We need a small tic-tac-toe board for the gift shops and party-bag buyers we already serve. Two children from about four years up play it on a kitchen table or a train tray, and then it goes back in a bag. Losing bits is what parents complain about most, so everything needed for a full game has to store in the board itself, without a pouch. A nudge of the table mustn't upset the game, and small fingers have to manage every move without help. The two sides must be easy to tell apart at a glance, including for a colour-blind child. These shops don't stock plastic toys.

It's a cheap product, and we expect to sell 20,000 sets a year. Keep it within 160 mm square, 10 mm high and 80 g, so that it slips into a flat mailer. If anything is loose, it has to go into its place without force, in dry or damp rooms, and slide no more than 2.5 mm in any direction once there. Younger brothers and sisters will be around, so nothing loose may fit in the small-parts cylinder, which has a 31.7 mm bore. Anything fixed to the board has to stay on under the 90 N toy pull test. A child will also lean on it, so allow 100 N from a hand, with the board empty or full. It has to pass EN 71 parts 1 to 3.

We're an ordinary toy and games workshop. We can saw, turn, rout, laser-cut, sand, print, paint and glue, and we have suppliers for sheet, solid timber, card, textiles, mouldings, metal parts and packaging. Let me know where you've had to compromise.

**Design reasoning**

## What the brief settles

A full game has nine marks: five for the side that starts and four for the other. All nine must live in the board, so nine places are both playing field and storage.

Three limits pull against each other:

- The 31.7 mm gauge sets a smallest size for anything loose.
- The 160 mm and 80 g limits set a largest size for the board.
- The 10 mm height limits the depth of the places and the grip on the pieces.

The loads are a 100 N hand, which may land on a single piece or rib, and a 90 N pull on anything fixed. The board lies on a table, so the hand load is plain compression. The pull decides the joint.

## Loose marks or captive ones

| Option | At the brief's limits | Result |
|---|---|---|
| Nine captive tiles that flip on rods | With its rod under 10 mm above the table, a centred tile must be under 20 mm wide to turn | Small for young fingers; rods and drilled tiles to pay for |
| Loose pieces on a flat printed board | Nothing stops a piece when the table is nudged | Fails in play and storage |
| Loose pieces in walled cells | Pieces over 31.7 mm, three cells each way | Chosen |

Gravity holds the pieces down and the cell walls hold them sideways. That works only while the board lies flat; in a bag they fall out. Before release, the board needs an attached lid that stays shut over the pieces, within the 10 mm and 80 g limits. The model still lacks this lid.

## From the gauge to the board's width

Both pieces are 33 mm across at their narrowest, 1.3 mm over the gauge. The cell is 34.5 mm square, which leaves 1.5 mm of play before paint. Ribs of 4 mm give a pitch of 38.5 mm and a field of 3 × 38.5 − 4 = 111.5 mm. An 8 mm border brings the grid to 127.5 mm, and a ledge of 6.25 mm all round makes the base 140 mm.

I don't use the full 160 mm. The same plan scaled up would weigh (160/140)² = 1.31 times as much, or about 88 g in dense birch plywood.

## Why the cross lies on the diagonal

The cross has 10 mm arms at 45° to the cell walls and measures 42.5 mm from tip to tip. Its enclosing square is 33 mm.

- **The same cross set upright** needs a 44 mm cell for the same play. The grid becomes 3 × 44 + 2 × 4 + 2 × 8 = 156 mm, and the base 168.5 mm with the ledge. That is over the limit. Without the ledge it fits at 156 mm, but weighs about 80 g in dense plywood before glue and paint.
- **An upright cross shrunk to 33 mm tip to tip** is only 23 × 0.707 + 10 = 26.3 mm wide across its diagonal. It drops into the small-parts cylinder.

The diagonal cross fits the cell but not the gauge, whichever way it is turned. Its tips meet the walls after about 4° of turn, so it always reads as an ×.

## Making the cells

| Option | For | Against |
|---|---|---|
| Nine pockets milled in one thick board | No joint | 32 cm³ cleared to chips per board; in plywood the floor is an inner ply |
| Separate strips glued on a base | Little waste | Many 4 mm strips to place and joints to pull apart |
| One pierced grid glued on a base | Through cuts only; the floor is a clean sheet face | Nine windows of scrap; one glue joint |

The pierced grid wins. Cutting the playing pieces from the window scrap is tempting, but they would be 3 mm thick in 3 mm cells, flush with the top and hard to pick out. They come from 4 mm sheet instead and stand 1 mm proud.

## Grip for small fingers

The nought has a 17 mm hole for a fingertip. The ring around it is 8 mm wide, twice its thickness. The cross has an opening 13 mm wide between neighbouring tips, and 10 mm from the notch to the cell wall. Two fingers go into opposite notches and pinch 14 mm of wood. A piece weighs about 2 g, so lifting it takes about 0.02 N.

## Wood that survives a 4 mm rib

With plastic out, the choice is solid wood, fibreboard, card or plywood. In a solid grid, the ribs one way would have their grain running across them and would snap. Solid rings and crosses have the same short grain. Card softens in damp hands. Fibreboard has thirsty edges and needs a coat to look finished. Birch plywood has long grain both ways, stays flat and can be left bare.

| Piece | Per year | Material | Process | What the process asks |
|---|---|---|---|---|
| Base | 20,000 | Plywood, 3 mm | Routed, tumbled, bare | Outside corners only; a large face for the vacuum table |
| Grid | 20,000 | Plywood, 3 mm | Laser-cut, tumbled, bare | Through cuts only; ribs wider than the sheet is thick |
| Nought | 100,000 | Plywood, 4 mm | Routed, tumbled, primed, painted white | No inside corners; a light last cut |
| Cross | 80,000 | Plywood, 4 mm | Laser-cut, tumbled, painted black | One closed outline; round tips |

The base is routed because its edge is the most visible one and should stay pale. Its 9 mm corners suit the hand, and its top edge has a 0.3 mm chamfer. Tumbling eases the lower edge.

The laser puts no side force on the grid's ribs and leaves the cell corners sharp. Its dark cut walls also outline the cells on pale wood. The four outermost cell corners have a 1.5 mm radius.

Char would spoil white paint, so the noughts are routed. At half a bar, the vacuum holds a ring with 628 mm² × 0.05 N/mm² = 31 N. The rim is therefore cut down to a thin skin first, then through. Black paint hides char, so the crosses can be lasered for crisp notches.

Primer and white come to about 70 µm, and black to about 60 µm. Painted pieces are then about 33.1 mm wide and keep about 1.4 mm of play.

## The one joint

Water-resistant PVA goes under the whole grid, on about 5,480 mm². Spread evenly, the 90 N pull is 90 / 5,480 = 0.016 N/mm². If one rib length takes it all, it is 90 / (4 × 34.5) = 0.65 N/mm². The border is twice the rib's width because its outer edge is where a fingernail can start to lift the grid.

No dowel or recess locates the grid. A stepped jig holds both outlines while they are pressed. The ledge hides a few tenths of error, which a flush edge would show.

Without the lid, only sheet, glue and paint are bought in.

## Order of assembly

1. Cut and tumble all pieces. Paint noughts and crosses in separate batches.
2. Lay the base in the jig, good face up.
3. Roll glue on the grid's underside, lower it through the jig and press until set. Clean off the squeeze-out.
4. Drop the noughts into the corners and the centre.
5. Drop the crosses into the four remaining cells and check that every piece is free.

## Check against the brief

| Target | Verdict |
|---|---|
| Within 160 mm square and 10 mm high | Met without the lid: 140 mm square and 7 mm high with the pieces in |
| Under 80 g | Met without the lid: 60 g nominal; 98.9 cm³ at 0.61 to 0.68 g/cm³ is 60 to 67 g, and about 70 g with glue and paint |
| Full game stored in the board, without a pouch | Missed in a bag: all nine pieces have a cell, but they fall out when the board is tipped |
| No force, at most 2.5 mm of slide | Met: about 1.4 mm side to side and 2 mm corner to corner, painted; between dry and damp rooms plywood moves about 0.2%, under 0.1 mm here |
| Nothing loose fits the 31.7 mm cylinder | Met: 33 mm at the narrowest, both pieces |
| 100 N hand | Met: 0.16 N/mm² under one nought, 0.14 under one cross, 0.72 under one rib length; birch takes about 4 N/mm² or more across the grain before it crushes |
| 90 N pull | To be tested: the average is low, but peeling from an edge is harsher |
| EN 71 parts 1 to 3 | To be tested, with the chosen glue and paints |
| Small fingers, nudged table | To be tested with children |
| Sides easy to tell apart | Met: ring against cross, white against black |
| No plastic | Met: wood throughout, apart from the glue and paint films |
| Cheap at 20,000 a year | Not costed; no tooling beyond the glue jig. Sheet, cutting and painting time and the lid have to be priced before release |

The compromises are these:

- The pieces stand only 1 mm proud, so grip depends on the hole and notches.
- There is no lid yet, so the pieces fall out if the board is turned over. The limits leave it 10 − 7 = 3 mm and about 80 − 70 = 10 g; whether a cloth one can keep the pieces in and stay on under the 90 N pull is still to be tested. A wrap or box in the bag would only be the pouch that the brief rules out.
- Bare wood will take finger marks.
- White contrasts less with pale birch than black does.
- The grid's centring depends on the jig.

design.py (build123d, millimetres) builds the pieces and their assembly, and ends with product, the parts list, where each made piece names the folder of its shop programs. Its other words: bodies: what moves as one, the first standing still; joins: how the copies of a body hold; joints: a tree, each at 0 in the pose drawn; loose: taken away before the rest moves; order: each copy with the way it comes from, and how far; show: about six seconds of the product at work; carries: the load of its use; yearly: how many are made in a year; spec: the ratings, loads, sizes and flows of such a product; turn: leaves its place by turning.

FILE: design.py
from math import acos, cos, degrees, radians
from build123d import *

# Board
BASE_SIZE = 140
BASE_THICKNESS = 3
GRID_THICKNESS = 3
CORNER_RADIUS = 9
EDGE_BREAK = 0.3  # on the base's top edge
CELLS = 3  # each way
CELL = 34.5
RIB = 4
BORDER = 8
FIELD_RADIUS = 1.5  # only the four outermost cell corners are rounded
PITCH = CELL + RIB
FIELD = CELLS * PITCH - RIB
GRID_SIZE = FIELD + 2 * BORDER

# Playing pieces
PIECE_SIZE = 33  # the nought's diameter, and the square round the cross
PIECE_THICKNESS = 4  # stands proud of the grid for the fingers
NOUGHT_HOLE = 17
ARM_WIDTH = 10
ARM_ANGLE = 45
ARM_SPAN = (PIECE_SIZE - ARM_WIDTH) / cos(radians(ARM_ANGLE)) + ARM_WIDTH  # tip to tip


def make_base():
    with BuildPart() as base:
        with BuildSketch():
            RectangleRounded(BASE_SIZE, BASE_SIZE, CORNER_RADIUS)
        extrude(amount=BASE_THICKNESS)
        chamfer(base.edges().group_by(Axis.Z)[-1], EDGE_BREAK)
    return base.part


def make_grid():
    with BuildPart() as grid:
        with BuildSketch():
            RectangleRounded(GRID_SIZE, GRID_SIZE, CORNER_RADIUS)
        extrude(amount=GRID_THICKNESS)
        with BuildSketch():
            with GridLocations(PITCH, PITCH, CELLS, CELLS):
                Rectangle(CELL, CELL)
            RectangleRounded(FIELD, FIELD, FIELD_RADIUS, mode=Mode.INTERSECT)
        extrude(amount=GRID_THICKNESS, mode=Mode.SUBTRACT)
    return grid.part


def make_nought():
    with BuildPart() as nought:
        with BuildSketch():
            Circle(PIECE_SIZE / 2)
            Circle(NOUGHT_HOLE / 2, mode=Mode.SUBTRACT)
        extrude(amount=PIECE_THICKNESS)
    return nought.part


def make_cross():
    with BuildPart() as cross:
        with BuildSketch():
            SlotOverall(ARM_SPAN, ARM_WIDTH, rotation=ARM_ANGLE)
            SlotOverall(ARM_SPAN, ARM_WIDTH, rotation=-ARM_ANGLE)
        extrude(amount=PIECE_THICKNESS)
    return cross.part


# Row by row from the back: noughts lie in the corners and the centre, crosses between them.
CELL_FLOORS = [(column * PITCH, row * PITCH, BASE_THICKNESS) for row in (1, 0, -1) for column in (-1, 0, 1)]
NOUGHT_CELLS, CROSS_CELLS = CELL_FLOORS[0::2], CELL_FLOORS[1::2]

if __name__ == "__main__":
    base, grid, nought, cross = make_base(), make_grid(), make_nought(), make_cross()
    assembly = Compound(children=[
        Location((0, 0, 0)) * base,  # Base-1
        Location((0, 0, BASE_THICKNESS)) * grid,  # Grid-1
        *[Location(cell) * nought for cell in NOUGHT_CELLS],  # Nought
        *[Location(cell) * cross for cell in CROSS_CELLS],  # Cross
    ])

UP = [0, 0, 1]
LIFT = 30  # how high a player lifts a piece
# A nought spins all round in its cell; a cross turns until its tips meet the walls.
CROSS_TURN = round(ARM_ANGLE - degrees(acos((CELL - ARM_WIDTH) / (ARM_SPAN - ARM_WIDTH))), 1)
NOUGHTS = {f"Nought-{n}": cell for n, cell in enumerate(NOUGHT_CELLS, 1)}
CROSSES = {f"Cross-{n}": cell for n, cell in enumerate(CROSS_CELLS, 1)}
PIECES = NOUGHTS | CROSSES
# One game: noughts begin, and win with the last move, in the centre.
GAME = ["Nought-1", "Cross-1", "Nought-4", "Cross-2", "Nought-5", "Cross-4", "Nought-2", "Cross-3", "Nought-3"]

product = {
    "name": "Tic-tac-toe board",
    "yearly": 20000,
    "pieces": {
        "Base": {"folder": "base", "material": "plywood", "finish": "maple"},
        "Grid": {"folder": "grid", "material": "plywood", "finish": "maple"},
        "Nought": {"folder": "nought", "material": "plywood", "finish": "white paint"},
        "Cross": {"folder": "cross", "material": "plywood", "finish": "black paint"},
    },
    "bodies": {"board": ["Base-1", "Grid-1"], **{copy.lower(): [copy] for copy in PIECES}},
    # PVA under border and ribs; a stepped jig holds both outlines centred while they are pressed
    "joins": [["Grid-1", "Base-1", "glue"]],
    "joints": [{"name": f"lift {copy}", "type": "turn-slide", "on": "board", "moves": copy.lower(),
                "at": list(cell), "axis": UP, "loose": True,
                "range": {"slide": [0, LIFT], "turn": [-CROSS_TURN, CROSS_TURN] if copy in CROSSES else [-180, 180]}}
               for copy, cell in PIECES.items()],
    "order": [
        {"put": ["Base-1"]},
        {"put": ["Grid-1"], "from": UP, "travel": LIFT},
        {"put": list(NOUGHTS), "from": UP, "travel": LIFT},
        {"put": list(CROSSES), "from": UP, "travel": LIFT},
    ],
    "show": [
        {"move": {f"lift {copy}.slide": LIFT for copy in PIECES}, "seconds": 1.5},
        *[{"move": {f"lift {copy}.slide": 0}, "seconds": 0.5} for copy in GAME],
    ],
    # A hand leans on the empty board, or on the pieces, which stand proud of a full one.
    "carries": [{"on": [copy], "newtons": 100} for copy in ("Grid-1", "Nought-3", "Cross-1")],
    "spec": {
        "size": [BASE_SIZE, BASE_SIZE, BASE_THICKNESS + PIECE_THICKNESS],
        "grams": 60,
        "loads": [{"on": "Grid-1", "newtons": 90, "way": UP}],  # the pull test for toys
    },
}
